Subject: Rabbit robot kit for ages four and up

Hello,

We make construction sets for nurseries and toy shops, with our own moulding presses, toolroom and packing line. We want a new set of about 20,000 a year: a block-built rabbit on wheels with one motor, as a child's first robot. It drives forward, stops and reverses from one control. It needs no steering and no programming.

A child of four builds it without tools and takes it apart again, so no block should need more than 40 N to push on or pull off. It must join our existing 6 mm beams, which have 5.5 mm holes at 12 mm pitch with a recess 9 mm across and 1.5 mm deep on each side. Our free-running wheels have a 4.5 mm hexagon bore. Our toolroom holds small features to ISO 286 grade 11, no closer.

Built, the rabbit has to fit a display space 200 mm long, 105 mm wide and 230 mm high, and weigh under 300 g with its cells. It runs indoors on floors and tables, no faster than 0.25 m/s. It should climb a 5 degree ramp in both directions and stand on a 10 degree tilt whichever way it faces. Children will also push it along by hand, which puts up to 0.2 N m on a driven wheel, and that must not break anything.

Supply is 3 V from household cells, with 8 hours of running on a set. The toy has to meet IEC 62115. Cells should be reachable only with a tool, a cell put in backwards must do nothing, and a wheel held still must not overheat the motor.

How each piece is made, and what we buy in, is up to you.

Regards,
Product manager, construction sets

The designer's answer:

The brief fixes the 12 mm grid, the hole and the hexagon. I have to find a joint that a four-year-old can work, a figure that stands up, and a drive that survives being pushed backward.

**A joint for small hands**

A solid peg in a 5.5 mm hole depends on size alone. Grade 11 allows about 0.04 mm either way on peg and on hole, so the fit could be 0.08 mm loose or 0.08 mm tight. One set would fall apart and the next would jam. I use a hollow split peg instead: 5.45 mm at the root, 6 mm long, with a 3.6 mm bore and a 2.2 mm slot. Its bead is 5.76 mm across and catches 0.13 mm a side, or 0.09 to 0.17 mm at the tolerance limits. Both flanks slope, so it pulls out as well as it pushes in. Seated, the back flank still bears on the hole's far edge with 0.04 mm of spring, which closes the joint's play. I estimate 29 N to push on a face of four pegs and 23 N to pull it off.

The block is a 24 mm ABS cube, two pitches wide, with 2 mm walls and open ends. Two opposite walls carry four pegs each and the other two have four holes each. The open ends let slides core the tube. Each row is turned a quarter turn from the one below, so pegs always meet holes and the spare pegs face forward where the face and paws need them.

**Five rows and three wheels**

Five rows of 2, 3, 3, 2 and 2 blocks make the rabbit. The widest row is 72 mm, and five rows stand 120 mm high. Ears and paws are one L-beam, used four times. Eyes and muzzle links sit on one peg each, in holes with a 5.66 mm seat that keeps the 5.76 mm bead sprung, so they hold the angle they are set to.

Four wheels on a pegged body would rock, and the driven one could be the one that lifts. Three always touch. Two 42 mm wheels run free in front, 81 mm apart, and one driven wheel runs behind.

The grid then sets the rear wheel. The body's underside is 46 mm above the floor, so a block hung one row below the body has its centre at 46 − 12 = 34 mm. A gear motor pegged there has its shaft at 34 mm, and the wheel is 68 mm. A 42 mm wheel would need its shaft at 21 mm, off the grid.

The motor cannot go inside a block. The tube is 20 mm wide inside, and the gears need a box 48 mm long. It hangs on the left of a stack of orange blocks behind the body, with the battery case on the right to balance it. The stack stands one whole block behind the body. Without that link block the 63 mm long battery case would run 19.5 mm into the bottom green row. The rear tyre passes 2 mm behind the stack, and the wheelbase is 102 mm.

**Turning the wheel, and being turned by it**

A 5 degree ramp asks 0.26 kg × 9.81 × sin 5° × 0.034 m = 0.008 N m. With rolling and gear friction I allow 0.025 N m. The tyre slips at about 0.26 × 9.81 × 0.4 × 0.8 × 0.034 = 0.028 N m, with 40% of the weight on it and a friction of 0.8. More motor than that is wasted.

A stock 130-frame motor for 3 V turns 5,760 rpm free. A worm would give the reduction in one stage, but it locks when a child pushes the toy, and the push then lands on its teeth. Four spur stages can be driven backward: 3.6 × 3 × 3 × 3 = 97.2 to 1. That gives 59 rpm, or 0.21 m/s. The motor makes 4.3 mN m an ampere, so at an assumed 65% efficiency the wheel gets 0.27 N m for each ampere above the free 0.15 A. Running takes 0.15 + 0.025/0.27 = 0.24 A.

The hand push sizes the last stage. 0.2 N m at a 9 mm pitch radius is 22 N. With module 0.5 and the 2.3 mm face of the other stages, a form factor of 0.3 gives 22/(2.3 × 0.5 × 0.3) = 64 MPa, about what acetal can take once. Module 0.6 and a 3.6 mm face bring it to 34 MPa. Both choices keep the 12 mm centres, so all the clusters run on two 2 mm steel pins. The longer pin runs on through the output gear's shoulder into the wheel's hub and helps to keep the wheel in line.

The box hangs on two pegs 12 mm apart. The same 0.2 N m loads each with 200/12 = 17 N, and a hand that presses the wheel down, 42 mm away, adds to that. This bends the split prongs. The push, 0.2/0.034 = 5.9 N at the tyre, also acts 18.5 mm beside the joint and pulls on the pegs with 5.9 × 18.5/6 = 18 N, while two hold about 12 N. The lug must reach the block's other two pegs before a test.

**Cells, switch and a held wheel**

Eight hours at 0.24 A is 1.9 Ah. AAA cells hold little over 1 Ah, so I take two AA cells in series. Rails beside each plus button let only a cell's pip through, so a reversed cell closes no circuit. The lid slides two tabs into the case wall and is held by one captive M3 screw.

On the switch board a resettable fuse holds 0.3 A and trips by 0.6 A. A two-pole slide switch gives forward, off and reverse. The motor's lead plugs into a keyed socket, runs through a clip under the case and below the orange stack, and enters the gear box through a grommet. A cable tie behind the grommet takes any pull.

**Making it**

At 20,000 sets a year there are 320,000 blocks, and moulds suit every plastic piece. Blocks, beams, brackets, rims and housings are ABS, which is stiff and colours well. An estimated 1% strain in a passing bead is within its reach. Gears and front stub axles are acetal for low friction. The front collars are a soft elastomer that snaps over the axle's barb. The front tyre is a stock O-ring, 34 × 3.5 mm; the rear one is a moulded rubber band, stretched 3% onto its rim. Motor, pins, contacts, switch, fuse, connectors and screws are bought. The board's outline and holes are mine.

**Order of assembly**

On the bench the pinion goes on the motor first. Its teeth are topped to 5.9 mm so that it passes the case's 6.1 mm bore. Both steel pins are pressed into the case. Then come motor, clusters, output gear, cover, grommet, tie, end cap and four long screws. The battery case gets its insert, contacts, board and board cover. That cover stays on when the cells are changed.

The child starts with the middle block of the second row, presses the bottom blocks and then the wheel brackets on from below, stacks the other blocks, snaps in the front wheels, adds the orange stack, presses on the gear motor and rear wheel, then the ears, face and paws. The battery case and plug come last. Four screws open the gear box for service.

**Checked against the brief**

- Size: met, at 173 × 93 × 208 mm over paws, motor box, wheels and ears, in a space of 200 × 105 × 230 mm.
- Mass: to be tested. I estimate 260 g with cells.
- Speed: 0.21 m/s running free, and 0.21 × 3.2/3 = 0.22 m/s on fresh cells. That stays under 0.25 m/s if the motor runs within 10% of its rated speed, which its maker must confirm.
- Ramp: met by calculation. Reversing uphill takes weight off the driven wheel; with 30% left on it the tyre needs a friction of 0.3 for the slope alone, against the 0.8 assumed. Dusty floors are to be tested.
- Tilt: to be tested. I estimate 20 degrees, but only 13 with the battery case off.
- Joint force: to be tested. The force grows with the bead's catch. A 5.8 mm bead would catch 0.15 mm and take 33 N, but 41 N at the tightest limits, just over 40 N. The 5.76 mm bead takes 33 × (0.13 + 0.04)/0.15 = 37 N there. In return every joint holds less firmly: a face of four pegs pulls off with 23 N instead of 27 N, and at the loosest limits with 27 × (0.13 − 0.04)/0.15 = 16 N.
- Hand push of 0.2 N m: not met. The gears hold one push by calculation, but their fatigue is still to be worked out; the motor's two pegs fall short until its lug is longer.
- Existing beams and hexagon: met for the beams, as the bead's crest lies 4.8 mm deep and the hole ends at 4.5 mm. The 4.4 mm axle fits the 4.5 mm bore at grade 11, with 0.1 − 0.08 = 0.02 mm left, but its barb needs a bore 6 mm long; the buyer must confirm that length.
- One control, and building without tools: met. One switch gives forward, stop and reverse, and in use only the cells' lid needs a screwdriver.
- 3 V: met. Eight hours: to be tested, since 1.9 Ah is most of an alkaline AA; a shortfall calls for a motor that draws less.
- IEC 62115: not met until the held wheel below is cured, and then to be tested. The tool-only lid and the reversed-cell guard are built in.
- Held wheel: not met. At 2.4 V a stalled motor draws about 0.65 A, only just above the fuse's trip point. On weaker cells the fuse may never trip, so before release the motor also needs a thermal cut-out on its can. Its opening temperature has to be found by holding the wheel still on worn cells.

Some weak spots stay open. The gear motor hangs on two pegs, so a hard sideways pull takes it off. The rear wheel's barbs still need a drop test onto the wheel's side. There is no brake. A 10 degree tilt turns the wheel with 0.26 × 9.81 × sin 10° × 0.034 = 0.015 N m, against 0.15 × 4.3 × 97.2 = 63 mN m of motor drag, so the rabbit should not roll; the tilt test must show it. Eyes, links and collars are small enough to swallow, so the set is not for children under three, and its box must carry that warning. The buyer has yet to say how nurseries will keep it from younger ones. The model lacks the motor's thermal cut-out and the longer lug.

design.py (build123d, millimetres) builds the pieces and their assembly, and ends with product, the parts list, where each made piece names the folder of its shop programs. Its other words: bodies: what moves as one, the first standing still; joins: how the copies of a body hold; joints: a tree, each at 0 in the pose drawn; holds_by: the pair that keeps a setting, or hand, or load; flexible: thin and springy; stops: copies that meet at the end of a range; couples: gears, screws, belts and cables; rolls: how it runs on the floor; cables: drawn only; order: each copy with the way it comes from, and how far; show: about six seconds of the product at work; along: threaded on before the wire is fixed; in_place: wound, tied or threaded where it sits; yearly: how many are made in a year; spec: the ratings, loads, sizes and flows of such a product; drives: what moves each axis; tolerances: datums, sizes and fits that matter, by piece. Part 1 of 2:

FILE: design.py
"""Robotami Kids rabbit: a figure of pegged blocks on two free front wheels and one driven rear wheel.

It faces -x, its left side is -y, and its chest lies at x = 0.
"""
import math
from functools import cache

from build123d import *


# The kit's grid, peg and hole
PITCH = 12
CELL = 2 * PITCH
PLAY = 0.1                      # between the open ends of neighbouring blocks; pegged faces touch
DRAFT = 0.6
LEAD_IN = 0.3
HOLE_D = 5.5
RECESS_D, RECESS_DEPTH = 9, 1.5
PEG_D, PEG_L, PEG_BORE, PEG_TIP_D, PEG_SLOT, PEG_ROOT_R = 5.45, 6, 3.6, 5, 2.2, 0.3
PEG_GRADE = 11                  # pegs, beads, holes and seats are held to ISO 286 js and JS, about their drawn size
# A face of four pegs goes on with about 29 N and off with 23 N; a passing bead strains its prong about 1%.
BEAD_D, BEAD_AT, BEAD_LAND, BEAD_NOSE = 5.76, 4.8, 0.2, 14       # crest, and the angle of the lead-in
BEAD_OFFSET = 0.4               # each bead is a crescent that fades out before the slot, so that it bears where its prong gives
BEAD_FLANK, BEAD_PRELOAD = 25, 0.04     # seated, the flank stays sprung on the hole's far edge and keeps the faces together
GRIP_D, GRIP_L = 5.66, 0.8       # this seat keeps the bead sprung, so that a piece holds its angle on one peg
AXLE_AF, AXLE_PLAY = 4.5, 0.1   # the kit's hexagon bore, and what comes off an axle
BARB_H, BARB_L, BARB_W, BARB_LAND, BARB_FLANK = 0.3, 1.2, 2.2, 0.15, 45     # a front axle's split end
SLOT_W, PRONG_L = 1.2, 6.7

# Block
BLOCK, BLOCK_L = CELL, CELL - PLAY
BLOCK_WALL, BLOCK_EDGE, BLOCK_INNER_R = 2, 0.4, 0.8
BLOCK_RECESS_D = 9.6
BOSS_D, BOSS_TOP_D, BOSS_DEPTH = 10.6, 8.6, 4.2
DIAMOND, WEDGE_AT, WEDGE_R, CORING_DEPTH = 4.4, 9.7, 2.1, 2.6

# L-beam
BEAM_W, BEAM_T, BEAM_EDGE, CROWN = 12, 6, 0.7, 0.06
BEAM_INNER_R, FIRST_HOLE = 1, 6.5   # the first hole is measured from the other leg's inner face
LONG_HOLES, SHORT_HOLES = 3, 2
DIMPLE_D, DIMPLE_AT, DIMPLE_DEPTH = 2.4, 3.6, 2.2
ELBOW_POCKET = ((3.2, 7), 4.4), ((3.2, 4.6), 6.6)   # (span, depth) of its two steps
ELBOW_POCKET_W = 8.6

# Face
EYE_D, EYE_ROOT_D, EYE_FLANGE = 18, 14.6, 1.1
SEAT_MOUTH_D = 6.6
EYE_CORING = 8.6, 12            # ring pocket in the back
MUZZLE_R, MUZZLE_L, MUZZLE_TIP_R, MUZZLE_FLARE = 5.4, 17, 2.6, 18
MUZZLE_THINS, MUZZLE_TIP_T, MUZZLE_EDGE = 9, 3, 1.1     # the leaf thins toward its tip
MUZZLE_POCKET, MUZZLE_FLOOR = ((4.8, 3.6), (16.5, 0)), 1.5
MUZZLE_ANGLES = 20, -38         # each link is set by hand on its peg, from plumb toward +y

# Wheel bracket, front wheel, axle and collar
PLATE_L, PLATE_R = 3 * PITCH, 5
LUG_W, LUG_T, LUG_R, LUG_WALL, LUG_BOSS_D = 18, 12, 10, 2.2, 9
AXLE_DROP = 25
FRONT_D, FRONT_CORD = 42, 3.5   # the tyre is an O-ring 34 x 3.5, stretched 3% into its groove
DISC_D, DISC_W, DISC_WEB, DISC_RIM_D = 38, 5.6, 3.4, 32.6
DISC_HUB_D, DISC_HUB_OUT = 10, 1.5
DISC_RING_D, DISC_RING_W, DISC_RING_DEPTH = 15.6, 1, 0.5
DISC_RECESS_D, DISC_RECESS_DEPTH = 6.8, 1.6
DISC_WEDGE_AT, DISC_WEDGE_R = 16, 1.9
DISC_HEX_AF, DISC_HEX_DEPTH = 7, 1.1
RIB = 1.2
END_PLAY = 0.2                  # at each end of the lug
JOURNAL_D, AXLE_BORE = 5.2, 2.4
AXLE_END = DISC_HUB_OUT + DISC_W - DISC_HEX_DEPTH
COLLAR_D, COLLAR_W, COLLAR_AF = 11, 3, 4.1
FRONT_ANGLES = 60, 10

# Rear wheel
REAR_D, REAR_W, RIM_D, RIM_WALL = 68, 13, 55, 2.2
RIM_WEB, RIM_DISC_D, RIM_DISC_T, RIM_RING_T, RIM_RIB_T, RIM_RIBS = 2, 33, 3, 5.5, 4.5, 8
RIM_HUB_D, RIM_HUB_IN, RIM_HUB_OUT = 10.5, 8.5, 4.5
DRIVE_AF, DRIVE_BORE, DRIVE_SLOT, DRIVE_PRONG_L = 6, 3.8, 2.8, 9    # the hexagon bears 40 N sideways at the tyre
DRIVE_BARB_H, DRIVE_BARB_L, DRIVE_FLANK = 0.35, 1.8, 60             # the wheel goes on with 7 N and holds to 35 N
RIM_BEAD_H, RIM_BEAD_W = 0.8, 2.4
TYRE_W, TYRE_SHOULDER = 12.6, 2.5
TYRE_BORE = 53.3                # 3% under the rim, so that it grips
TYRE_SLOT_R, TYRE_SLOT_DEPTH = (29, 30.6), 9
REAR_ANGLE = 60

# Gear motor: z runs from the end cap toward the wheel, y points down
BOX_L, BOX_W, BOX_R, BOX_WALL = 48, 24, 1.5, 1.6
CAP_H, COVER_FROM, BOX_H, NOSE_H, NOSE_W = 4, 29.5, 41, 45, 22
NOSE_WALL = 1.2
EAR_Z = 34.5                    # middle of the two mounting lugs
LUG_CORING_AT, LUG_CORING_D = (50.6, 20.3), 1.8
DECK = 28.7, 30.3               # the wall between motor and gears
FIT = 0.1                       # play a side at spigots, cradles and slots
SCREW_AT = 21, 9
TAP_D, TAP_HEAD_D, TAP_HEAD_H, TAP_PILOT, TAP_CLEAR = 2.2, 4.2, 1.8, 1.8, 2.4
BOX_SCREW_L, COVER_BOSS_D = 35, 4.6
NOTCH_D, NOTCH_DEPTH, SCREW_SEAT = 5, 2.2, 1.4
LABEL, LABEL_DEPTH, PIP_D = (36, 18), 0.3, 3
LIP_T, LIP_H = 1, 1.5
MODULE, SHIFT, BACKLASH = 0.5, 0.3, 0.1
PINION_Z, WHEEL_Z, SMALL_Z = 10, 36, 12
LAST_MODULE, LAST_SMALL_Z, OUTPUT_Z, LAST_FACE = 0.6, 10, 30, 3.6   # the last stage bears a child's push on the wheel
GEAR_FACE, GEAR_LEVEL, GEAR_PLAY, GEAR_BASE = 2.3, 2.7, 0.2, 30.7
PINION_FACE, PINION_BORE, PINION_HUB_D = 4, 1.95, 3.7
PINION_TIP_D = 5.9                              # topped, so that the motor goes through the deck with its pinion on
PIN_D, PIN_L, PIN_FROM, PIN_SEAT_D, PIN_RUN_D, PIN_BOSS_D = 2, 20, 25.7, 1.98, 2.15, 4.4
PIN_KNURL_D, PIN_KNURL_L = 2.05, 4              # 2.2 over the crests, drawn plain at the mean size
OUTPUT_BORE, OUTPUT_D, OUTPUT_HUB_D, OUTPUT_CORING = 8.5, 8.3, 11.5, (6, 13)
OUTPUT_PIN_L, OUTPUT_RUN_D = 26, 2.1            # this pin runs on into the rear wheel's hub and keeps the wheel in line
OUTPUT_X = MODULE * (WHEEL_Z + SMALL_Z) / 2
MOTOR_X = -MODULE * (WHEEL_Z + PINION_Z) / 2
FIRST_RATIO, STAGE_RATIO, LAST_RATIO = WHEEL_Z / PINION_Z, WHEEL_Z / SMALL_Z, OUTPUT_Z / LAST_SMALL_Z
RATIO = FIRST_RATIO * STAGE_RATIO ** 2 * LAST_RATIO
OUTPUT_BASE = GEAR_BASE + 3 * GEAR_LEVEL
GEAR_TOP = OUTPUT_BASE + LAST_FACE + 3 * GEAR_PLAY
PIN_ROOM = PIN_FROM + PIN_L + 0.3               # floor of the bore that takes the short pin's free end
CRADLE_FROM = 17
GROMMET_X, GROMMET_D, GROMMET_NECK, GROMMET_BORE, GROMMET_FLANGE = 9, 6.5, 4.5, 2.6, 1.2
TIE_W, TIE_T, TIE_HEAD = 1.8, 0.8, 2.6

# Motor of the standard 130 frame
MOTOR_D, MOTOR_FLATS, MOTOR_L, MOTOR_SHAFT_D, MOTOR_SHAFT_L = 20, 15, 25, 2, 9.5
MOTOR_NOSE, MOTOR_TAIL = (6, 1.6), (10, 2)
CAN_T, MOTOR_END_T, ROTOR_D, AIR_GAP = 0.6, 2, 12.6, 0.3
STACK, COMMUTATOR, COMMUTATOR_D = (-14, -5), (-22, -17.5), 4
TAB_Y, TAB_Z, TAB_L, TAB_W, TAB_T = 2, -22, 3.5, 2, 0.4
CAPACITOR_D, CAPACITOR_T, LEG_D, LEG_L = 5, 2.4, 0.5, 5
MOTOR_RPM = 5760                # free, at 3 V

# Battery case: z runs from the orange block toward the lid, y points up, x forward
AA_D, AA_L, AA_PIP = 14.3, 50.3, (5.1, 1.2)     # IEC LR6: 49.2 to 50.5 long, pip at most 5.5 across and at least 1 high, minus end at least 7 across
AA_Y, AA_Z, SADDLE_X = 7.8, 13.4, 16
CASE_X, CASE_Y, CASE_Z, CASE_WALL, CASE_R = 31.5, (-17.4, 34.6), (4.4, 21.4), 1.6, 3
CASE_FLOOR = CASE_Z[0] + CASE_WALL
PARTITION_Y, PARTITION_TOP = (15.5, 16.8), CASE_Z[1] - 0.4
END_WALL = 1.4                                  # between the cells' bay and the channel in which both wires lie
MARK, MARK_DEPTH, SIGN, SIGN_X = (46, 9), 0.3, (5, 1), 20   # each cell's outline with its poles, sunk in the floor as IEC 62115 asks
LID_T, LID_TAB, LID_TAB_Z = 1.8, 8, (CASE_Z[1] - 1.3, CASE_Z[1])
LID_SCREW_Y, LID_SCREW_D, LID_SCREW_L, LID_SCREW_HEAD = 19.4, 3, 10, (5.6, 2.4)
# The screw leaves the insert after 3.6 mm and spins free in the lid's pocket; its waist has 4.2 mm of travel in the lid's tapped hole.
LID_SCREW_WAIST, LID_POCKET, LID_SLEEVE_D = (2.2, 6), (3.5, 4.6), 6
INSERT_D, INSERT_L, INSERT_Z, LID_BOSS_D = 4, 4, CASE_Z[1] - LID_POCKET[1], 7.6
LID_SLIDE = CASE_WALL + 0.4
FINGER_NOTCH = -18, -6
COVER_Z, WELL_WALL, WELL_D, FINGER_WELL_Y = (19.8, 21.2), 1.2, 4.8, 24
CLIP_L, CLIP_T, CLIP_ROOM, CLIP_MOUTH, CLIP_LIP = 6, 1.6, (1.5, 3), 1, 1.2
CONTACT_W, CONTACT_T, CONTACT_R, BUTTON, SOLDER_LUG = 12, 0.3, 0.8, (4, 0.8), (3, 3, 1.2)     # stock AA contacts; the solder lug's width, length and eye
COIL_WIRE, COIL_D, COIL_TURNS, COIL_FREE, COIL_FITTED = 0.6, (8, 4), 4.5, 8.5, 4.4     # 1.5 N/mm: 4.5 N on the shortest cell, 6.5 N on the longest
RAIL_H, RAIL_LAP, RAIL_T = 10, 1.4, 1.3
PIP_GAP = 6                                     # beside a button the rails stand 0.6 proud and pass only a pip, so a reversed cell makes no contact
BOARD_L, BOARD_W, BOARD_T, BOARD_Y, BOARD_Z, BOARD_R = 58, 15, 1.6, 24.9, 11.8, 1
BOARD_NOTCH, BOARD_SCREWS, BOARD_SCREW_L = (8.6, -1.2), ((-12, -4), (23.5, 3.5)), 8
WIRE_BEND = 6.5
WIRE_D, WIRE_PADS, PAD_HOLE, PIN_TAIL = 1.2, ((21, -3.5), (25.5, -3.5)), 1, 3
SWITCH_AT, SWITCH_BODY, SWITCH_PINS, SWITCH_THROW = (12, 3.3), (13, 8, 6), 2.5, 2
FUSE_AT, FUSE_BODY = (12, -4), (4.5, 3.2, 1)
CARRIAGE, KNOB, KNOB_OUT = (7.5, 6, 4.4), 3, 5
XH_PITCH, XH_BODY, XH_PIN, XH_MOUTH, XH_WALL, XH_KEY = 2.5, (7, 7.4, 6.1), 0.6, 9.2, 0.8, 0.8   # JST XH, two poles
XH_PINS_X, PLUG_OUT = -21.8, 2.5

# Where things stand
ROWS = 2, 3, 3, 2, 2            # blocks in each row, from below
BODY_Z = FRONT_D / 2 + AXLE_DROP
FRONT_X, FRONT_Z = PITCH / 2, FRONT_D / 2
FRONT_Y = CELL + LUG_T + END_PLAY + DISC_HUB_OUT + DISC_W / 2
STACK_X = 2.5 * CELL
REAR_Z = REAR_D / 2
BOX_X, BOX_Y = STACK_X + PITCH + BOX_L / 2, -(PITCH + BEAM_T / 2 + EAR_Z)
REAR_X, REAR_Y = BOX_X + OUTPUT_X, REAR_W / 2
OUTPUT_SHOULDER = REAR_Y - RIM_HUB_IN - BOX_Y
INNER_L, INNER_W = BOX_L - 2 * BOX_WALL, BOX_W - 2 * BOX_WALL
GROMMET_Y, GROMMET_Z = (BOX_W - BOX_WALL) / 2, CAP_H + GROMMET_NECK / 2
BRIDGE_X = CASE_WALL + 2 * FIT - CASE_X         # the backs of the contacts
CONTACT_X = BRIDGE_X + 2 * CONTACT_T + BUTTON[1] + AA_L + COIL_FITTED
CONTACT_Z = AA_Z - CONTACT_W / 2, AA_Z + CONTACT_W / 2
CHANNEL_X = (CONTACT_X + END_WALL - BRIDGE_X) / 2


def slope(height, angle=DRAFT):
    return height * math.tan(math.radians(angle))


def both(half):
    return -half, half


def turned(*outline):
    """A solid of revolution about z from (radius, z) corners."""
    with BuildPart() as part:
        with BuildSketch(Plane.XZ):
            Polygon(*outline, align=None)
        revolve(axis=Axis.Z)
    return part.part


def level(z, way=1):
    return Plane((0, 0, z), x_dir=(1, 0, 0), z_dir=(0, 0, way))


def slab(x, y, z, r=0, angle=DRAFT):
    """A prism over the spans x and y, full size at z[0] and narrowing by its draft toward z[1]."""
    way = 1 if z[1] > z[0] else -1
    with BuildPart() as part:
        with BuildSketch(Plane((sum(x) / 2, sum(y) / 2, z[0]))):
            size = abs(x[1] - x[0]), abs(y[1] - y[0])
            RectangleRounded(*size, r) if r else Rectangle(*size)
        extrude(amount=z[1] - z[0])
        if angle:
            draft(part.faces().sort_by(Axis.Z)[1:-1], level(z[0], way), angle)
    return part.part


def post(d, z, angle=DRAFT):
    """A round post or pin on the z axis, d across at z[0] and narrowing toward z[1]."""
    return turned((0, z[0]), (d / 2, z[0]), (d / 2 - slope(abs(z[1] - z[0]), angle), z[1]), (0, z[1]))


def ring_pocket(inner_d, outer_d, z, angle=1):
    lean = slope(abs(z[1] - z[0]), angle)
    return turned((inner_d / 2, z[0]), (outer_d / 2, z[0]), (outer_d / 2 - lean, z[1]), (inner_d / 2 + lean, z[1]))


def pocket(radius, corners, z, turn=0):
    """A small drafted coring pocket with round corners: a triangle or a diamond."""
    with BuildPart() as part:
        with BuildSketch(level(z[0], 1 if z[1] > z[0] else -1)) as mouth:
            RegularPolygon(radius, corners, rotation=turn)
            fillet(mouth.vertices(), 0.5)
        extrude(amount=abs(z[1] - z[0]), taper=2)
    return part.part


def hexagon(flats, z, lead_in=0, angle=0):
    """A hexagon bar along z, which narrows by angle toward z[1]; lead_in chamfers that end."""
    with BuildPart() as part:
        with BuildSketch(level(z[0], 1 if z[1] > z[0] else -1)):
            RegularPolygon(flats / 2, 6, major_radius=False)
        extrude(amount=abs(z[1] - z[0]), taper=angle)
        if lead_in:
            chamfer(part.edges().filter_by_position(Axis.Z, z[1] - 0.01, z[1] + 0.01), lead_in)
    return part.part


def hexagon_bore(flats, z, angle=0):
    """A hexagon bore with a lead-in at z[0]."""
    way = 1 if z[1] > z[0] else -1
    with BuildPart() as part:
        add(hexagon(flats + 2 * LEAD_IN, (z[0], z[0] + way * 2 * LEAD_IN), angle=45))
        add(hexagon(flats, z, angle=angle))
    return part.part


def bore(d, z, angle=0):
    """A round bore with a lead-in at z[0]."""
    way = 1 if z[1] > z[0] else -1
    return turned((0, z[0]), (d / 2 + LEAD_IN, z[0]), (d / 2, z[0] + way * LEAD_IN), (d / 2 - slope(abs(z[1] - z[0]), angle), z[1]), (0, z[1]))


def axle_split(tip, width=SLOT_W, depth=PRONG_L):
    """The slot that parts an axle's end into two prongs, which close along y."""
    return slab(both(PITCH / 2), both(width / 2), (tip, tip - depth))


def barbs(hole, catch, height, length, flank):
    """Two barbs that spring out behind a hub whose bore ends at catch, hole across its flats; they let go under a firm pull."""
    flat, crest = (hole - AXLE_PLAY) / 2, hole / 2 + height
    top = catch + slope(height, 90 - flank)
    with BuildPart() as part:
        with BuildSketch(Plane.YZ):
            Polygon((0, catch), (flat, catch), (crest, top), (crest, top + BARB_LAND), (flat - 0.1, catch + length), (0, catch + length), align=None)
            mirror(about=Plane.YZ)
        extrude(amount=BARB_W / 2, both=True)
    return part.part


@cache
def peg_slot():
    """The bore and the slot that split a peg into two prongs."""
    with BuildPart() as part:
        with BuildSketch(Plane.XZ) as slot:
            Trapezoid(PEG_SLOT - 2 * slope(PEG_L), PEG_L, 90 + DRAFT, align=(Align.CENTER, Align.MIN))
            fillet(slot.vertices().group_by(Axis.Y)[0], PEG_SLOT / 3)
        extrude(amount=PEG_D / 2 + 2 * PEG_ROOT_R, both=True)
        add(post(PEG_BORE, (PEG_L, 0)))
    return part.part


def bead():
    """A prong's bead about its own axis: a steep flank to seat on, an easy rise to the crest, and the lead-in."""
    seat, crest, nose = HOLE_D / 2 + BEAD_PRELOAD - BEAD_OFFSET, BEAD_D / 2 - BEAD_OFFSET, BEAD_AT + BEAD_LAND
    flank = [(seat + slope(step, BEAD_FLANK), BOSS_DEPTH + step) for step in (-0.5, 0.05)]
    return turned((0, flank[0][1]), *flank, (crest, BEAD_AT), (crest, nose), (crest - slope(PEG_L - nose, BEAD_NOSE), PEG_L), (0, PEG_L))


@cache
def peg():
    """A hollow split peg on z = 0, whose prongs close along x."""
    r = PEG_D / 2
    with BuildPart() as part:
        with BuildSketch(Plane.XZ) as section:
            Polygon((0, -1), (r + 1, -1), (r + 1, 0), (r, 0), (r - slope(BEAD_AT), BEAD_AT), (PEG_TIP_D / 2, PEG_L), (0, PEG_L), align=None)
            fillet(section.vertices().sort_by_distance((r, 0, 0))[0], PEG_ROOT_R)
        revolve(axis=Axis.Z)
        with GridLocations(2 * BEAD_OFFSET, 0, 2, 1):
            add(bead(), rotation=(0, 0, 90))
        add(peg_slot(), mode=Mode.SUBTRACT)
    return part.part


@cache
def peg_hole(grips=False):
    """The hole through a beam whose middle lies on z = 0: on each side a lead-in and a recess for the bead, or a seat that grips it."""
    top, floor = BEAM_T / 2, BEAM_T / 2 - RECESS_DEPTH
    seat = (GRIP_D / 2, floor), (GRIP_D / 2, floor + GRIP_L), (SEAT_MOUTH_D / 2, top)
    recess = (HOLE_D / 2 + LEAD_IN, floor), (RECESS_D / 2 - 0.1, floor), (RECESS_D / 2, top)
    half = [(HOLE_D / 2, floor - LEAD_IN), *(seat if grips else recess), (0, top)]
    return turned(*[(r, -z) for r, z in half[::-1]], *half)


@cache
def dimples():
    """Two coring dimples, one in each face of a beam."""
    with BuildPart() as part:
        for way in both(1):
            add(post(DIMPLE_D, (way * BEAM_T / 2, way * (BEAM_T / 2 - DIMPLE_DEPTH)), 2))
    return part.part


def plate(outline):
    """A beam-thick plate about z = 0, drafted both ways from its middle, with broken edges."""
    with BuildPart() as part:
        extrude(outline, amount=BEAM_T / 2, taper=1)
        chamfer(part.edges().group_by(Axis.Z)[-1], BEAM_EDGE / 2)
        mirror(about=Plane.XY)
    return part.part


@cache
def block_room():
    """The inside of a block: open at both ends, with a boss behind each hole and a bridge between the bosses."""
    inner = BLOCK / 2 - BLOCK_WALL
    top = BLOCK / 2 - BOSS_DEPTH + slope(PITCH / 2)
    with BuildPart() as part:
        add(slab(both(inner), both(inner), (BLOCK_L / 2, 0), BLOCK_INNER_R))
        for way in both(1):
            with Locations(Plane((0, way * inner, PITCH / 2), x_dir=(1, 0, 0), z_dir=(0, -way, 0))):
                with Locations((-PITCH / 2, 0), (PITCH / 2, 0)):
                    Cone(BOSS_D / 2, BOSS_TOP_D / 2, inner - top + 0.2, align=(Align.CENTER, Align.CENTER, Align.MIN), mode=Mode.SUBTRACT)
        Box(BLOCK, BLOCK, PITCH + 1, mode=Mode.SUBTRACT)
        add(slab(both(inner), both(top), (BLOCK_L / 2, 0)))
        mirror(about=Plane.XY)
    return part.part


def make_block():
    """A square tube along z with four pegs on each x wall and four holes in each y wall."""
    floor = RECESS_DEPTH
    hole = turned((0, 0), (BLOCK_RECESS_D / 2, 0), (BLOCK_RECESS_D / 2 - 0.5, -floor), (HOLE_D / 2 + LEAD_IN, -floor),
                  (HOLE_D / 2, -floor - LEAD_IN), (HOLE_D / 2, -PEG_L), (0, -PEG_L))
    with BuildPart() as part:
        Box(BLOCK, BLOCK, BLOCK_L)
        chamfer(part.edges(), BLOCK_EDGE)
        add(block_room(), mode=Mode.SUBTRACT)
        for way in both(1):
            with Locations(Plane((0, way * BLOCK / 2, 0), x_dir=(1, 0, 0), z_dir=(0, way, 0))):
                with GridLocations(PITCH, PITCH, 2, 2):
                    add(hole, mode=Mode.SUBTRACT)
                add(pocket(DIAMOND / math.sqrt(2), 4, (0, -CORING_DEPTH)), mode=Mode.SUBTRACT)
                with PolarLocations(WEDGE_AT, 2):
                    add(pocket(WEDGE_R, 3, (0, -CORING_DEPTH), 180), mode=Mode.SUBTRACT)
            with Locations(Plane((way * BLOCK / 2, 0, 0), x_dir=(0, 0, 1), z_dir=(way, 0, 0))), GridLocations(PITCH, PITCH, 2, 2):
                add(peg())
    return part.part


def beam_section(half=False):
    """The crowned section of a beam, BEAM_W along x and BEAM_T along y."""
    w, t = BEAM_W / 2, BEAM_T / 2
    with BuildSketch() as section:
        Polygon((w, 0), (w - CROWN, t), (CROWN - w, t), (-w, 0), (CROWN - w, -t), (w - CROWN, -t), align=None)
        fillet([v for v in section.vertices() if abs(v.Y) > 1], BEAM_EDGE)
        if half:
            split(bisect_by=Plane.YZ)
    return section.sketch


def beam_leg(holes):
    """A straight leg along x from the end of the elbow, with a round end."""
    first = FIRST_HOLE - BEAM_INNER_R
    last = first + (holes - 1) * PITCH
    with BuildPart() as part:
        extrude(Plane.YZ * beam_section(), amount=last, dir=(1, 0, 0))
        revolve(Plane.YZ.offset(last) * beam_section(half=True), axis=Axis((last, 0, 0), (0, 0, -1)), revolution_arc=180)
        with Locations([(first + k * PITCH, 0) for k in range(holes)]):
            add(peg_hole(), mode=Mode.SUBTRACT)
        with Locations([(first + (k + 0.5) * PITCH, y) for k in range(holes - 1) for y in both(DIMPLE_AT)]):
            add(dimples(), mode=Mode.SUBTRACT)
    return part.part


def make_l_beam():
    """Ear and paw: the long leg lies on z = 0 along x, the short leg stands against x = 0."""
    bend, middle = BEAM_T + BEAM_INNER_R, BEAM_T / 2
    with BuildPart() as part:
        with Locations((bend, 0, middle)):
            add(beam_leg(LONG_HOLES))
        with Locations(Plane((middle, 0, bend), x_dir=(0, 0, 1), z_dir=(-1, 0, 0))):
            add(beam_leg(SHORT_HOLES))
        revolve(Plane((bend, 0, middle), x_dir=(0, 1, 0), z_dir=(1, 0, 0)) * beam_section(), axis=Axis((bend, 0, bend), (0, 1, 0)), revolution_arc=90)
        for span, depth in ELBOW_POCKET:
            add(slab(span, both(ELBOW_POCKET_W / 2), (0, depth), angle=1), mode=Mode.SUBTRACT)
    return part.part


def make_eye():
    """A small pulley with a round groove; its face is at +z."""
    top = BEAM_T / 2
    groove = top - EYE_FLANGE
    with BuildPart() as part:
        Cylinder(EYE_D / 2, BEAM_T)
        chamfer(part.edges().filter_by(GeomType.CIRCLE), LEAD_IN)
        Torus(EYE_ROOT_D / 2 + groove, groove, mode=Mode.SUBTRACT)
        add(peg_hole(grips=True), mode=Mode.SUBTRACT)
        add(ring_pocket(*EYE_CORING, (-top, top - EYE_FLANGE - 0.6)), mode=Mode.SUBTRACT)
    return part.part


def muzzle_pocket():
    (base, half), apex = MUZZLE_POCKET
    with BuildPart() as part:
        with BuildSketch(level(BEAM_T / 2, -1)) as mouth:
            Polygon((base, -half), apex, (base, half), align=None)
            fillet(mouth.vertices(), 0.7)
        extrude(amount=BEAM_T - MUZZLE_FLOOR, taper=1)
    return part.part


def make_muzzle_link():
    """A leaf that points along x from its hole, with a pocket in its face."""
    flare = math.radians(MUZZLE_FLARE)
    tip = (MUZZLE_L + MUZZLE_TIP_R * math.sin(flare), MUZZLE_TIP_R * math.cos(flare))
    with BuildSketch() as leaf:
        with BuildLine():
            ThreePointArc((0, MUZZLE_R), (-MUZZLE_R, 0), (0, -MUZZLE_R))
            for way in both(1):
                TangentArc((0, way * MUZZLE_R), (tip[0], way * tip[1]), tangent=(1, 0))
            ThreePointArc(tip, (MUZZLE_L + MUZZLE_TIP_R, 0), (tip[0], -tip[1]))
        make_face()
    with BuildPart() as part:
        extrude(leaf.sketch, amount=BEAM_T / 2, dir=(0, 0, 1), taper=1)
        with BuildSketch(Plane.XZ):
            with BuildLine():
                end = MUZZLE_L + MUZZLE_TIP_R + 0.5
                fall = TangentArc((MUZZLE_THINS, BEAM_T / 2), (end, MUZZLE_TIP_T / 2), tangent=(1, 0))
                Polyline(fall @ 1, (end, BEAM_T), (MUZZLE_THINS, BEAM_T), fall @ 0)
            make_face()
        extrude(amount=MUZZLE_R, both=True, mode=Mode.SUBTRACT)
        fillet([edge for edge in part.edges() if edge.bounding_box().min.Z > 1 and edge.bounding_box().size.X > 0.1], MUZZLE_EDGE)
        mirror(about=Plane.XY)
        add(peg_hole(grips=True), mode=Mode.SUBTRACT)
        add(muzzle_pocket(), mode=Mode.SUBTRACT)
    return part.part


def lug_outline(inset):
    """The bracket's lug seen along its bore, with y up."""
    with BuildSketch() as outline:
        with Locations((0, -AXLE_DROP)):
            Circle(LUG_W / 2 - inset)
            Rectangle(LUG_W - 2 * inset, AXLE_DROP - inset, align=(Align.CENTER, Align.MIN))
    return outline.sketch


def make_wheel_bracket():
    """A plate of 2 x 3 holes under z = 0, from y = 0 to -CELL, and the lug that carries a front axle."""
    outer = -CELL - LUG_T
    root = Plane.XZ.offset(CELL - 1)
    with BuildSketch() as outline:
        RectangleRounded(PLATE_L, BLOCK_L, PLATE_R)
    with BuildPart() as part:
        extrude(root * lug_outline(0), amount=LUG_T + 1, taper=DRAFT)
        with BuildSketch(Plane.YZ) as side:
            drop = AXLE_DROP + LUG_W / 2
            Polygon((outer, 0), (outer, -drop), (-CELL - slope(drop - AXLE_DROP), -drop), (-CELL + slope(AXLE_DROP), 0), align=None)
            fillet(side.vertices().group_by(Axis.X)[0].sort_by(Axis.Y)[-1], LUG_R)
        extrude(amount=LUG_W, both=True, mode=Mode.INTERSECT)
        fillet([edge for edge in part.edges() if edge.center().Y < outer + LUG_R / 2 and edge.bounding_box().size.Z > 1], BEAM_EDGE)
        with BuildPart(mode=Mode.SUBTRACT):
            extrude(Plane((0, outer, 0), x_dir=(-1, 0, 0), z_dir=(0, 1, 0)) * lug_outline(LUG_WALL), amount=LUG_T - LUG_WALL, taper=1)
            with Locations(Plane((0, -CELL, -AXLE_DROP), z_dir=(0, -1, 0))):
                add(post(LUG_BOSS_D, (0, LUG_T)), mode=Mode.SUBTRACT)
        with Locations(Plane((0, -CELL, -AXLE_DROP), z_dir=(0, -1, 0))):
            add(bore(HOLE_D, (LUG_T, -1)), mode=Mode.SUBTRACT)
        with Locations(Plane((0, -CELL - LUG_WALL, -LUG_WALL), x_dir=(1, 0, 0), z_dir=(0, 1, 0))):
            add(slab(both(LUG_W / 2 - LUG_WALL - 0.6), (0.4, LUG_WALL + 0.4), (-0.1, LUG_WALL - 0.4)), mode=Mode.SUBTRACT)
        with Locations((0, -PITCH, -BEAM_T / 2)):
            add(plate(outline.sketch))
            with GridLocations(PITCH, PITCH, 3, 2):
                add(peg_hole(), mode=Mode.SUBTRACT)
            with GridLocations(PITCH, PITCH, 2, 1):
                for way in both(1):
                    add(pocket(DIAMOND / math.sqrt(2), 4, (way * BEAM_T / 2, way * (BEAM_T / 2 - DIMPLE_DEPTH))), mode=Mode.SUBTRACT)
            with GridLocations(PITCH, PITCH + 2 * DIMPLE_AT, 2, 2):
                add(dimples(), mode=Mode.SUBTRACT)
            with GridLocations(2 * (PITCH + DIMPLE_AT), 0, 2, 1):
                add(dimples(), mode=Mode.SUBTRACT)
    return part.part


def make_front_wheel():
    """A pulley with a hexagon bore; its outer face is at +z, its back is cored and ribbed."""
    top = DISC_W / 2
    web = top - DISC_WEB
    with BuildPart() as part:
        Cylinder(DISC_D / 2, DISC_W)
        chamfer(part.edges().filter_by(GeomType.CIRCLE), LEAD_IN)
        Torus((FRONT_D - FRONT_CORD) / 2, FRONT_CORD / 2, mode=Mode.SUBTRACT)
        add(post(DISC_RIM_D, (-top, web), 1), mode=Mode.SUBTRACT)
        add(post(DISC_HUB_D, (web, -top - DISC_HUB_OUT), 1))
        with PolarLocations(0, 4, 45):
            add(slab((DISC_HUB_D / 2 - 1, DISC_RIM_D / 2 + 0.3), both(RIB / 2), (web, 1 - top), angle=1))
        add(ring_pocket(DISC_RING_D - DISC_RING_W, DISC_RING_D + DISC_RING_W, (top, top - DISC_RING_DEPTH), 10), mode=Mode.SUBTRACT)
        with PolarLocations(PITCH, 8):
            add(post(DISC_RECESS_D, (top, top - DISC_RECESS_DEPTH), 8), mode=Mode.SUBTRACT)
        with PolarLocations(PITCH, 4):
            Cylinder(HOLE_D / 2, DISC_W, mode=Mode.SUBTRACT)
        with PolarLocations(DISC_WEDGE_AT, 8, 22.5):
            add(pocket(DISC_WEDGE_R, 3, (top, top - DISC_HEX_DEPTH), 180), mode=Mode.SUBTRACT)
        add(hexagon(DISC_HEX_AF, (top, top - DISC_HEX_DEPTH)), mode=Mode.SUBTRACT)
        add(hexagon_bore(AXLE_AF, (-top - DISC_HUB_OUT, top)), mode=Mode.SUBTRACT)
    return part.part


def make_front_tyre():
    with BuildPart() as part:
        Torus((FRONT_D - FRONT_CORD) / 2, FRONT_CORD / 2)
    return part.part


def make_stub_axle():
    """A hollow journal between two barbed hexagons, for the wheel and for the collar; its shoulders set the end play."""
    shoulder, r = LUG_T / 2 + END_PLAY, JOURNAL_D / 2
    barb, catch = -shoulder - COLLAR_W, shoulder + AXLE_END
    with BuildPart() as part:
        Cylinder(r, 2 * shoulder)
        add(hexagon(AXLE_AF - AXLE_PLAY, (shoulder, catch + BARB_L), LEAD_IN))
        add(barbs(AXLE_AF, catch, BARB_H, BARB_L, BARB_FLANK))
        add(axle_split(catch + BARB_L), mode=Mode.SUBTRACT)
        add(hexagon(AXLE_AF - AXLE_PLAY, (-shoulder, barb)))
        add(turned((0, barb), (r, barb), (r, barb - BARB_L / 3), (COLLAR_AF / 2, barb - BARB_L), (0, barb - BARB_L)))
        for end in catch + BARB_L, barb - BARB_L:
            add(post(AXLE_BORE, (end, 0)), mode=Mode.SUBTRACT)
    return part.part


def make_collar():
    r = COLLAR_D / 2
    with BuildPart() as part:
        add(turned((0, 0), (r, 0), (r - slope(COLLAR_W, 1), COLLAR_W - 0.5), (r - 0.6, COLLAR_W), (0, COLLAR_W)))
        add(hexagon_bore(COLLAR_AF, (0, COLLAR_W)), mode=Mode.SUBTRACT)
    return part.part


def make_rear_rim():
    """A dished rim about z = 0 whose long hub points to -z, at the motor."""
    r, top, lean = RIM_D / 2, REAR_W / 2, slope(REAR_W / 2, 1)
    inside, disc = r - RIM_WALL, RIM_DISC_D / 2
    with BuildPart() as part:
        add(turned((0, 0), (r + RIM_BEAD_H, 0), (r + RIM_BEAD_H - 0.1, RIM_BEAD_W / 2 - 0.5), (r, RIM_BEAD_W / 2), (r - lean, top - LEAD_IN),
                   (r - lean - LEAD_IN, top), (inside + LEAD_IN, top), (inside, top - LEAD_IN), (inside - lean, RIM_WEB / 2),
                   (disc + 0.1, RIM_WEB / 2), (disc, RIM_RING_T / 2), (disc - RIB, RIM_RING_T / 2), (disc - RIB - 0.1, RIM_DISC_T / 2), (0, RIM_DISC_T / 2)))
        with PolarLocations(0, RIM_RIBS, 180 / RIM_RIBS):
            add(slab((disc - RIB / 2, inside + RIB / 2), both(RIB / 2), (0, RIM_RIB_T / 2), angle=1))
        mirror(about=Plane.XY)
        add(post(RIM_HUB_D, (0, -RIM_HUB_IN)))
        add(post(RIM_HUB_D, (0, RIM_HUB_OUT)))
        with PolarLocations(PITCH, 4):
            Cylinder(HOLE_D / 2, REAR_W, mode=Mode.SUBTRACT)
        with GridLocations(PITCH, PITCH, 2, 2):
            Cylinder(HOLE_D / 2, REAR_W, mode=Mode.SUBTRACT)
        add(hexagon_bore(DRIVE_AF, (-RIM_HUB_IN, RIM_HUB_OUT), DRAFT), mode=Mode.SUBTRACT)
    return part.part


def make_rear_tyre():
    """A plain band, stretched over the rim's bead and hollowed from its far side."""
    seat, top = TYRE_BORE / 2, TYRE_W / 2
    groove = seat + RIM_BEAD_H
    with BuildPart() as part:
        with BuildSketch(Plane.XZ) as section:
            Polygon((seat, -top), (REAR_D / 2, -top), (REAR_D / 2, top), (seat, top), (seat, RIM_BEAD_W / 2 + 0.3), (groove, RIM_BEAD_W / 2 - 0.4),
                    (groove, 0.4 - RIM_BEAD_W / 2), (seat, -RIM_BEAD_W / 2 - 0.3), align=None)
            fillet(section.vertices().group_by(Axis.X)[-1], TYRE_SHOULDER)
        revolve(axis=Axis.Z)
        add(ring_pocket(*(2 * r for r in TYRE_SLOT_R), (top, top - TYRE_SLOT_DEPTH)), mode=Mode.SUBTRACT)
    return part.part


@cache
def teeth(count, shift, phase, module=MODULE):
    """An involute spur gear's outline, 20 degrees; phase 0 puts a tooth on +x and 0.5 a gap."""
    alpha, pitch_r = math.radians(20), module * count / 2
    base, tip, root = pitch_r * math.cos(alpha), pitch_r + module * (1 + shift), pitch_r - module * (1.25 - shift)
    thick = module * (math.pi / 2 + 2 * shift * math.tan(alpha)) - BACKLASH / 2

    def half_angle(r):
        roll = math.acos(min(base / r, 1))
        return thick / (2 * pitch_r) + math.tan(alpha) - alpha - math.tan(roll) + roll

    def at(r, angle):
        return r * math.cos(angle), r * math.sin(angle)

    start, step = max(base, root), 2 * math.pi / count
    flank = start, (start + tip) / 2, tip
    with BuildLine() as tooth:
        for way in both(1):
            ThreePointArc(*(at(r, way * half_angle(r)) for r in flank))
            if root < start:
                Line(at(root, way * half_angle(start)), at(start, way * half_angle(start)))
        Line(at(tip, -half_angle(tip)), at(tip, half_angle(tip)))
        Line(at(root, half_angle(start)), at(root, step - half_angle(start)))
    with BuildSketch() as outline:
        add(Face(Wire([edge.rotate(Axis.Z, (k + phase) * 360 / count) for k in range(count) for edge in tooth.edges()])))
    return outline.sketch


def make_pinion():
    """It is pressed on at the bench, against an anvil under the shaft's tail, until its hub is flush with the shaft's end."""
    length = DECK[0] + MOTOR_SHAFT_L - GEAR_BASE
    with BuildPart() as part:
        extrude(teeth(PINION_Z, SHIFT, 0), amount=PINION_FACE, dir=(0, 0, 1))
        add(post(PINION_TIP_D, (0, PINION_FACE), 0), mode=Mode.INTERSECT)
        add(post(PINION_HUB_D, (PINION_FACE, length)))
        add(bore(PINION_BORE, (0, length)), mode=Mode.SUBTRACT)
    return part.part


def cluster(small, height):
    """A wheel and its pinion in one, which run on a gear pin."""
    with BuildPart() as part:
        extrude(teeth(WHEEL_Z, -SHIFT, 0.5), amount=GEAR_FACE, dir=(0, 0, 1))
        extrude(small, amount=height, dir=(0, 0, 1))
        add(bore(PIN_RUN_D, (0, height)), mode=Mode.SUBTRACT)
    return part.part


def make_cluster_gear():
    return cluster(teeth(SMALL_Z, SHIFT, 0), 2 * GEAR_LEVEL - GEAR_PLAY)


def make_last_cluster():
    return cluster(teeth(LAST_SMALL_Z, SHIFT, 0, LAST_MODULE), GEAR_LEVEL + GEAR_TOP - OUTPUT_BASE - GEAR_PLAY)


def make_output_gear():
    """The last wheel with its thrust hub, its journal and the split hexagon for the rear rim, which flares into the shoulder."""
    shoulder, hub = OUTPUT_SHOULDER - OUTPUT_BASE, RIM_HUB_IN + RIM_HUB_OUT
    flats, tip = DRIVE_AF - AXLE_PLAY, shoulder + hub + DRIVE_BARB_L
    with BuildPart() as part:
        extrude(teeth(OUTPUT_Z, -SHIFT, 0.5, LAST_MODULE), amount=LAST_FACE, dir=(0, 0, 1))
        add(post(OUTPUT_HUB_D, (LAST_FACE, GEAR_TOP - OUTPUT_BASE - GEAR_PLAY)))
        add(post(OUTPUT_D, (LAST_FACE, shoulder)))
        chamfer(part.edges().group_by(Axis.Z)[-1], LEAD_IN)
        add(hexagon(flats + 2 * LEAD_IN, (shoulder, shoulder + 2 * LEAD_IN), angle=45))
        add(hexagon(flats, (shoulder, tip), LEAD_IN, DRAFT))
        add(barbs(DRIVE_AF - 2 * slope(hub), shoulder + hub, DRIVE_BARB_H, DRIVE_BARB_L, DRIVE_FLANK))
        add(axle_split(tip, DRIVE_SLOT, DRIVE_PRONG_L), mode=Mode.SUBTRACT)
        add(post(DRIVE_BORE, (tip, tip - DRIVE_PRONG_L)), mode=Mode.SUBTRACT)
        add(bore(OUTPUT_RUN_D, (0, tip)), mode=Mode.SUBTRACT)
        add(ring_pocket(*OUTPUT_CORING, (0, LAST_FACE / 2)), mode=Mode.SUBTRACT)
    return part.part


def box_wall(z):
    """The gear motor's outside between two heights; it is widest at the mounting lugs."""
    lean = slope(abs(z[0] - EAR_Z))
    return slab(both(BOX_L / 2 - lean), both(BOX_W / 2 - lean), z, BOX_R)


def corners():
    return GridLocations(2 * SCREW_AT[0], 2 * SCREW_AT[1], 2, 2)


def gear_room(z, inset=0):
    """The room in the gear cover, between its four screw bosses."""
    with BuildPart() as part:
        add(slab(both(INNER_L / 2 - inset), both(INNER_W / 2 - inset), z))
        reach = COVER_BOSS_D / 2 + inset + slope(abs(z[1] - z[0]))
        with PolarLocations(0, 2):
            for way in both(1):
                add(slab((SCREW_AT[0] - reach, BOX_L), (way * (SCREW_AT[1] - reach), way * BOX_W), z[::-1], reach), mode=Mode.SUBTRACT)
    return part.part


def nose(z, inset=0):
    with BuildPart() as part:
        with BuildSketch(level(z[0])):
            SlotCenterToCenter(2 * OUTPUT_X, NOSE_W - 2 * inset)
        extrude(amount=z[1] - z[0], taper=1)
    return part.part


def make_gear_cover():
    """The wheel end of the gear motor: two mounting lugs, the raised nose and the output bearing."""
    ceiling, nose_ceiling = BOX_H - BOX_WALL, NOSE_H - BOX_WALL
    with BuildSketch() as lugs:
        RectangleRounded(BOX_L + 2 * PITCH, BOX_W, BEAM_W / 2)
    with BuildPart() as part:
        add(box_wall((EAR_Z, BOX_H)))
        fillet(part.edges().group_by(Axis.Z)[-1], BEAM_EDGE)
        add(box_wall((EAR_Z, COVER_FROM)))
        with Locations((0, 0, EAR_Z)):
            add(plate(lugs.sketch))
        add(nose((BOX_H - 1, NOSE_H)))
        fillet(part.edges().group_by(Axis.Z)[-1], BEAM_EDGE)
        add(gear_room((COVER_FROM, ceiling)), mode=Mode.SUBTRACT)
        add(nose((ceiling, nose_ceiling), NOSE_WALL), mode=Mode.SUBTRACT)
        for z in (nose_ceiling, GEAR_TOP), (NOSE_H, PIN_ROOM + NOSE_WALL):
            add(post(PIN_BOSS_D, z))
        add(bore(PIN_D + FIT, (GEAR_TOP, PIN_ROOM)), mode=Mode.SUBTRACT)
        with Locations((OUTPUT_X, 0)):
            add(post(OUTPUT_HUB_D, (nose_ceiling, GEAR_TOP)))
            add(post(OUTPUT_HUB_D, (NOSE_H, OUTPUT_SHOULDER - 0.4)))
            add(bore(OUTPUT_BORE, (GEAR_TOP, OUTPUT_SHOULDER), DRAFT), mode=Mode.SUBTRACT)
        with corners():
            add(bore(TAP_PILOT, (COVER_FROM, NOTCH_DEPTH + BOX_SCREW_L + 1), DRAFT), mode=Mode.SUBTRACT)
        with Locations([(x, 0, EAR_Z) for x in both((BOX_L + PITCH) / 2)]):
            with GridLocations(0, PITCH, 1, 2):
                add(peg_hole(), mode=Mode.SUBTRACT)
            with GridLocations(2 * DIMPLE_AT, 0, 2, 1):
                add(dimples(), mode=Mode.SUBTRACT)
        with GridLocations(*LUG_CORING_AT, 2, 2):
            add(post(LUG_CORING_D, (EAR_Z + BEAM_T / 2, EAR_Z + 0.1), 1), mode=Mode.SUBTRACT)
    return part.part


def make_motor_case():
    """The middle shell: the motor's cradle under a deck that carries both gear pins."""
    under, deck = DECK
    with BuildPart() as part:
        add(box_wall((COVER_FROM, CAP_H)))
        add(gear_room((COVER_FROM, deck), FIT))
        add(slab(both(INNER_L / 2), both(INNER_W / 2), (CAP_H, under - 0.5), 0.8), mode=Mode.SUBTRACT)
        add(slab((MOTOR_X - MOTOR_FLATS / 2 - FIT, MOTOR_X + MOTOR_FLATS / 2 + FIT), both(MOTOR_D / 2 + FIT), (under - 1, under), 3), mode=Mode.SUBTRACT)
        for way in both(1):
            flat = MOTOR_X + way * (MOTOR_FLATS / 2 + FIT)
            add(slab((flat, flat + way * (RIB + 0.2)), both(INNER_W / 2 + 0.3 if way > 0 else 4), (under, CRADLE_FROM)))
        add(slab((MOTOR_X + MOTOR_FLATS / 2 + RIB / 2, 0), both(PIN_BOSS_D / 2 + 0.4), (under, PIN_FROM - 1.2)))
        for x, top in (0, GEAR_BASE - GEAR_PLAY / 2), (OUTPUT_X, GEAR_BASE + GEAR_LEVEL - GEAR_PLAY / 2):
            with Locations((x, 0)):
                add(post(PIN_BOSS_D, (deck, top)))
                add(post(PIN_BOSS_D + 0.6, (under, PIN_FROM - 1.2)))
                add(bore(PIN_SEAT_D, (top, PIN_FROM)), mode=Mode.SUBTRACT)
        with Locations((MOTOR_X, 0)):
            add(bore(MOTOR_NOSE[0] + FIT, (under, deck)), mode=Mode.SUBTRACT)
            add(post(MODULE * (PINION_Z + 4), (deck, under + 1)), mode=Mode.SUBTRACT)
        with corners():
            add(post(TAP_CLEAR, (under - 1, deck), 0), mode=Mode.SUBTRACT)
        with BuildSketch(Plane.XZ.offset(-GROMMET_Y)):
            with Locations((GROMMET_X, CAP_H)):
                SlotOverall(2 * GROMMET_NECK, GROMMET_NECK, rotation=90)
        extrude(amount=BOX_WALL, both=True, mode=Mode.SUBTRACT)
    return part.part


def make_end_cap():
    """The outer end, with a label recess and a notch for a screw head in each corner."""
    lean = slope(EAR_Z - CAP_H)
    motor_back = DECK[0] - MOTOR_L - 2 * FIT
    x, y = (INNER_L / 2 - FIT, INNER_W / 2 - FIT)
    with BuildPart() as part:
        add(box_wall((CAP_H, 0)))
        fillet(part.edges().group_by(Axis.Z)[0], BEAM_EDGE)
        add(slab(both(INNER_L / 2 - lean), both(INNER_W / 2 - lean), (CAP_H, BOX_WALL), 0.8), mode=Mode.SUBTRACT)
        seat = NOTCH_D / 2 + RIB
        with PolarLocations(0, 2):
            for way in both(1):
                add(slab((SCREW_AT[0] - seat, x + 0.3), (way * (SCREW_AT[1] - seat), way * (y + 0.3)), (BOX_WALL, NOTCH_DEPTH + SCREW_SEAT), 1))
                add(slab((SCREW_AT[0] - NOTCH_D / 2, BOX_L), (way * (SCREW_AT[1] - NOTCH_D / 2), way * BOX_W), (0, NOTCH_DEPTH), NOTCH_D / 2, 1), mode=Mode.SUBTRACT)
        for way in both(1):
            add(slab((way * (x - LIP_T - lean), way * x), both(4), (BOX_WALL, CAP_H + LIP_H)))
            add(slab((-4, 4), (way * (y - LIP_T - lean), way * y), (BOX_WALL, CAP_H + LIP_H)))
        with Locations((MOTOR_X, 0)):
            add(post(MOTOR_TAIL[0] + 2 * RIB + 0.4, (BOX_WALL, motor_back)))
            add(bore(MOTOR_TAIL[0] + 2 * FIT, (motor_back, BOX_WALL - 2 * FIT)), mode=Mode.SUBTRACT)
        with corners():
            add(post(TAP_CLEAR, (0, CAP_H), 0), mode=Mode.SUBTRACT)
        add(slab(both(LABEL[0] / 2), both(LABEL[1] / 2), (0, LABEL_DEPTH), 1.5, 5), mode=Mode.SUBTRACT)
        add(post(PIP_D, (0, 2 * LABEL_DEPTH), 5), mode=Mode.SUBTRACT)
    return part.part


def make_motor():
    """The fixed part of the motor: can, magnets, end cap and terminals. Its front face is z = 0."""
    with BuildPart() as part:
        with BuildSketch():
            Circle(MOTOR_D / 2)
            Rectangle(MOTOR_FLATS, MOTOR_D, mode=Mode.INTERSECT)
        extrude(amount=-MOTOR_L)
        chamfer(part.edges().group_by(Axis.Z)[-1], 0.5)
        add(post(MOTOR_NOSE[0], (0, MOTOR_NOSE[1]), 0))
        add(post(MOTOR_TAIL[0], (-MOTOR_L, -MOTOR_L - MOTOR_TAIL[1]), 0))
        add(post(ROTOR_D + 2 * AIR_GAP, (-CAN_T, MOTOR_END_T - MOTOR_L), 0), mode=Mode.SUBTRACT)
        add(post(MOTOR_SHAFT_D + 0.04, (MOTOR_NOSE[1], -MOTOR_L - MOTOR_TAIL[1]), 0), mode=Mode.SUBTRACT)
        with Locations([(MOTOR_FLATS / 2 + TAB_L / 2, y, TAB_Z) for y in both(TAB_Y)]):
            Box(TAB_L, TAB_W, TAB_T)
    return part.part


def make_armature():
    """The moving part of the motor: shaft, three wound poles and commutator."""
    with BuildPart() as part:
        add(post(MOTOR_SHAFT_D, (-MOTOR_L - MOTOR_TAIL[1], MOTOR_SHAFT_L), 0))
        with BuildSketch(level(STACK[0])):
            Circle(ROTOR_D / 2)
            with PolarLocations(ROTOR_D / 2, 3):
                Rectangle(ROTOR_D / 2, 1.5, mode=Mode.SUBTRACT)
        extrude(amount=STACK[1] - STACK[0])
        with PolarLocations(ROTOR_D / 4, 3, 60):
            add(slab(both(1.8), both(2.2), (STACK[0] - 2.5, STACK[1] + 2.5), 1, 0))
        add(post(COMMUTATOR_D, (MOTOR_END_T - MOTOR_L + 0.1, -CAN_T - 0.1), 0))
        add(post(2 * COMMUTATOR_D, (COMMUTATOR[1], COMMUTATOR[1] + 0.6), 0))
    return part.part


def make_capacitor():
    """A ceramic disc whose two legs stand on z = 0."""
    with BuildPart() as part:
        with Locations((0, 0, LEG_L + CAPACITOR_D / 2 - 1)):
            Cylinder(CAPACITOR_D / 2, CAPACITOR_T, rotation=(0, 90, 0))
        with Locations([(0, y, 0) for y in both(TAB_Y - LEG_D)]):
            add(post(LEG_D, (0, LEG_L + CAPACITOR_D / 2 - 1), 0))
    return part.part


def make_grommet():
    neck, end = BOX_WALL / 2, BOX_WALL / 2 + GROMMET_FLANGE
    half = [(GROMMET_NECK / 2, neck), (GROMMET_D / 2, neck), (GROMMET_D / 2, end - 0.4), (GROMMET_D / 2 - 0.4, end), (GROMMET_BORE / 2, end)]
    with BuildPart() as part:
        add(turned(*[(r, -z) for r, z in half[::-1]], *half))
    return part.part


def make_cable_tie():
    """Drawn tight round the lead behind the grommet, it takes a pull off the terminals."""
    with BuildPart() as part:
        with BuildSketch():
            SlotOverall(2 * (WIRE_D + TIE_T) + FIT, WIRE_D + 2 * TIE_T, rotation=90)
            with Locations((WIRE_D / 2, 0)):
                Rectangle(TIE_HEAD, TIE_HEAD, align=(Align.MIN, Align.CENTER))
            SlotOverall(2 * WIRE_D + FIT, WIRE_D, rotation=90, mode=Mode.SUBTRACT)
        extrude(amount=TIE_W)
    return part.part

def knurled_pin(length):
    with BuildPart() as part:
        Cylinder(PIN_D / 2, length, align=(Align.CENTER, Align.CENTER, Align.MIN))
        chamfer(part.edges().filter_by(GeomType.CIRCLE), 0.2)
        add(post(PIN_KNURL_D, (LEAD_IN, LEAD_IN + PIN_KNURL_L), 0))
    return part.part


def make_gear_pin():
    return knurled_pin(PIN_L)


def make_output_pin():
    return knurled_pin(OUTPUT_PIN_L)


def pan_head_screw(d, length, head_d, head_h, point):
    with BuildPart() as part:
        add(turned((0, -length), (d / 2 - point / 2, -length), (d / 2, point - length), (d / 2, 0), (head_d / 2, 0), (head_d / 2, 0.6 * head_h), (head_d / 3, head_h), (0, head_h)))
        with Locations((0, 0, head_h)), PolarLocations(0, 2, 0, 180):
            Box(0.55 * head_d, 0.12 * head_d, head_h, mode=Mode.SUBTRACT)
    return part.part


def make_box_screw():
    return pan_head_screw(TAP_D, BOX_SCREW_L, TAP_HEAD_D, TAP_HEAD_H, 0.8 * TAP_D)


def make_board_screw():
    return pan_head_screw(TAP_D, BOARD_SCREW_L, TAP_HEAD_D, TAP_HEAD_H, 0.8 * TAP_D)


def make_lid_screw():
    with BuildPart() as part:
        add(pan_head_screw(LID_SCREW_D, LID_SCREW_L, *LID_SCREW_HEAD, 0.4))
        add(ring_pocket(LID_SCREW_WAIST[0], LID_SCREW_D + 1, (0, -LID_SCREW_WAIST[1]), 0), mode=Mode.SUBTRACT)
    return part.part


def make_insert():
    with BuildPart() as part:
        add(ring_pocket(LID_SCREW_D, INSERT_D, (0, -INSERT_L), 0))
    return part.part


def lid_windows():
    with BuildPart() as part:
        with BuildSketch(Plane.XZ.offset(-CASE_Y[0])):
            with Locations([(x, sum(LID_TAB_Z) / 2) for x in both(SADDLE_X)]):
                Rectangle(LID_TAB + 0.4, LID_TAB_Z[1] - LID_TAB_Z[0] + 0.3)
        extrude(amount=-CASE_WALL - 0.3, taper=1)
    return part.part


def lead_clip():
    """Two fingers under the case; the motor's lead is pushed in between their lips and stays clear of floor and tyre."""
    room, mouth, outer = CLIP_ROOM[0] / 2, CLIP_MOUTH / 2, CLIP_ROOM[0] / 2 + CLIP_T
    root, lip = CASE_Y[0] + CASE_WALL / 2, CASE_Y[0] - CLIP_ROOM[1]
    with BuildPart() as part:
        with BuildSketch(level(CASE_Z[0] + 1 + CLIP_L)):
            Polygon((room, root), (room, lip + 0.3), (mouth, lip), (mouth, lip - 0.4), (room + 0.2, lip - CLIP_LIP),
                    (outer - 0.5, lip - CLIP_LIP), (outer, lip - CLIP_LIP + 0.5), (outer, root), align=None)
            mirror(about=Plane.YZ)
        extrude(amount=-CLIP_L, taper=DRAFT)
    return part.part


def cell_marks():
    """The outline of both cells, each with its pip; a plus and a minus sign stand in it."""
    with BuildSketch() as marks:
        for way in both(1):
            y = -way * AA_Y
            with Locations((0, y)):
                RectangleRounded(*MARK, 1)
            with Locations((way * MARK[0] / 2, y)):
                Rectangle(2 * AA_PIP[1], BUTTON[0])
            with Locations([(x, y) for x in both(SIGN_X)]):
                Rectangle(*SIGN, mode=Mode.SUBTRACT)
            with Locations((way * SIGN_X, y)):
                Rectangle(*SIGN, rotation=90, mode=Mode.SUBTRACT)
    return marks.sketch


def contact_slots(back, way, button, parted):
    """The sill and rails for contacts whose backs lie at x = back and which face along way; button is the y of the plus pole, and a web parts two plates."""
    rails, behind = (CASE_FLOOR, CASE_FLOOR + RAIL_H), back - way * END_WALL / 2
    slot = back + way * (CONTACT_T + 2 * FIT)
    face, middle = slot + way * RAIL_T, slot + way * RAIL_T / 2
    low, high, edge = CASE_Y[0] + CASE_WALL / 2, sum(PARTITION_Y) / 2, CONTACT_W / 2 + FIT
    lower, upper = (PIP_GAP / 2 if y == button else CONTACT_W / 2 - RAIL_LAP for y in both(AA_Y))
    with BuildPart() as part:
        add(slab((behind, middle), (low, high), (CASE_FLOOR, CONTACT_Z[0])))
        for span in (low, -AA_Y - lower), (lower - AA_Y, AA_Y - upper), (AA_Y + upper, high):
            add(slab((slot, face), span, rails))
        for span in (low, -AA_Y - edge), (AA_Y + edge, high):
            add(slab((behind, middle), span, rails))
        if parted:
            add(slab((behind, middle), both(AA_Y - edge), rails))
    return part.part
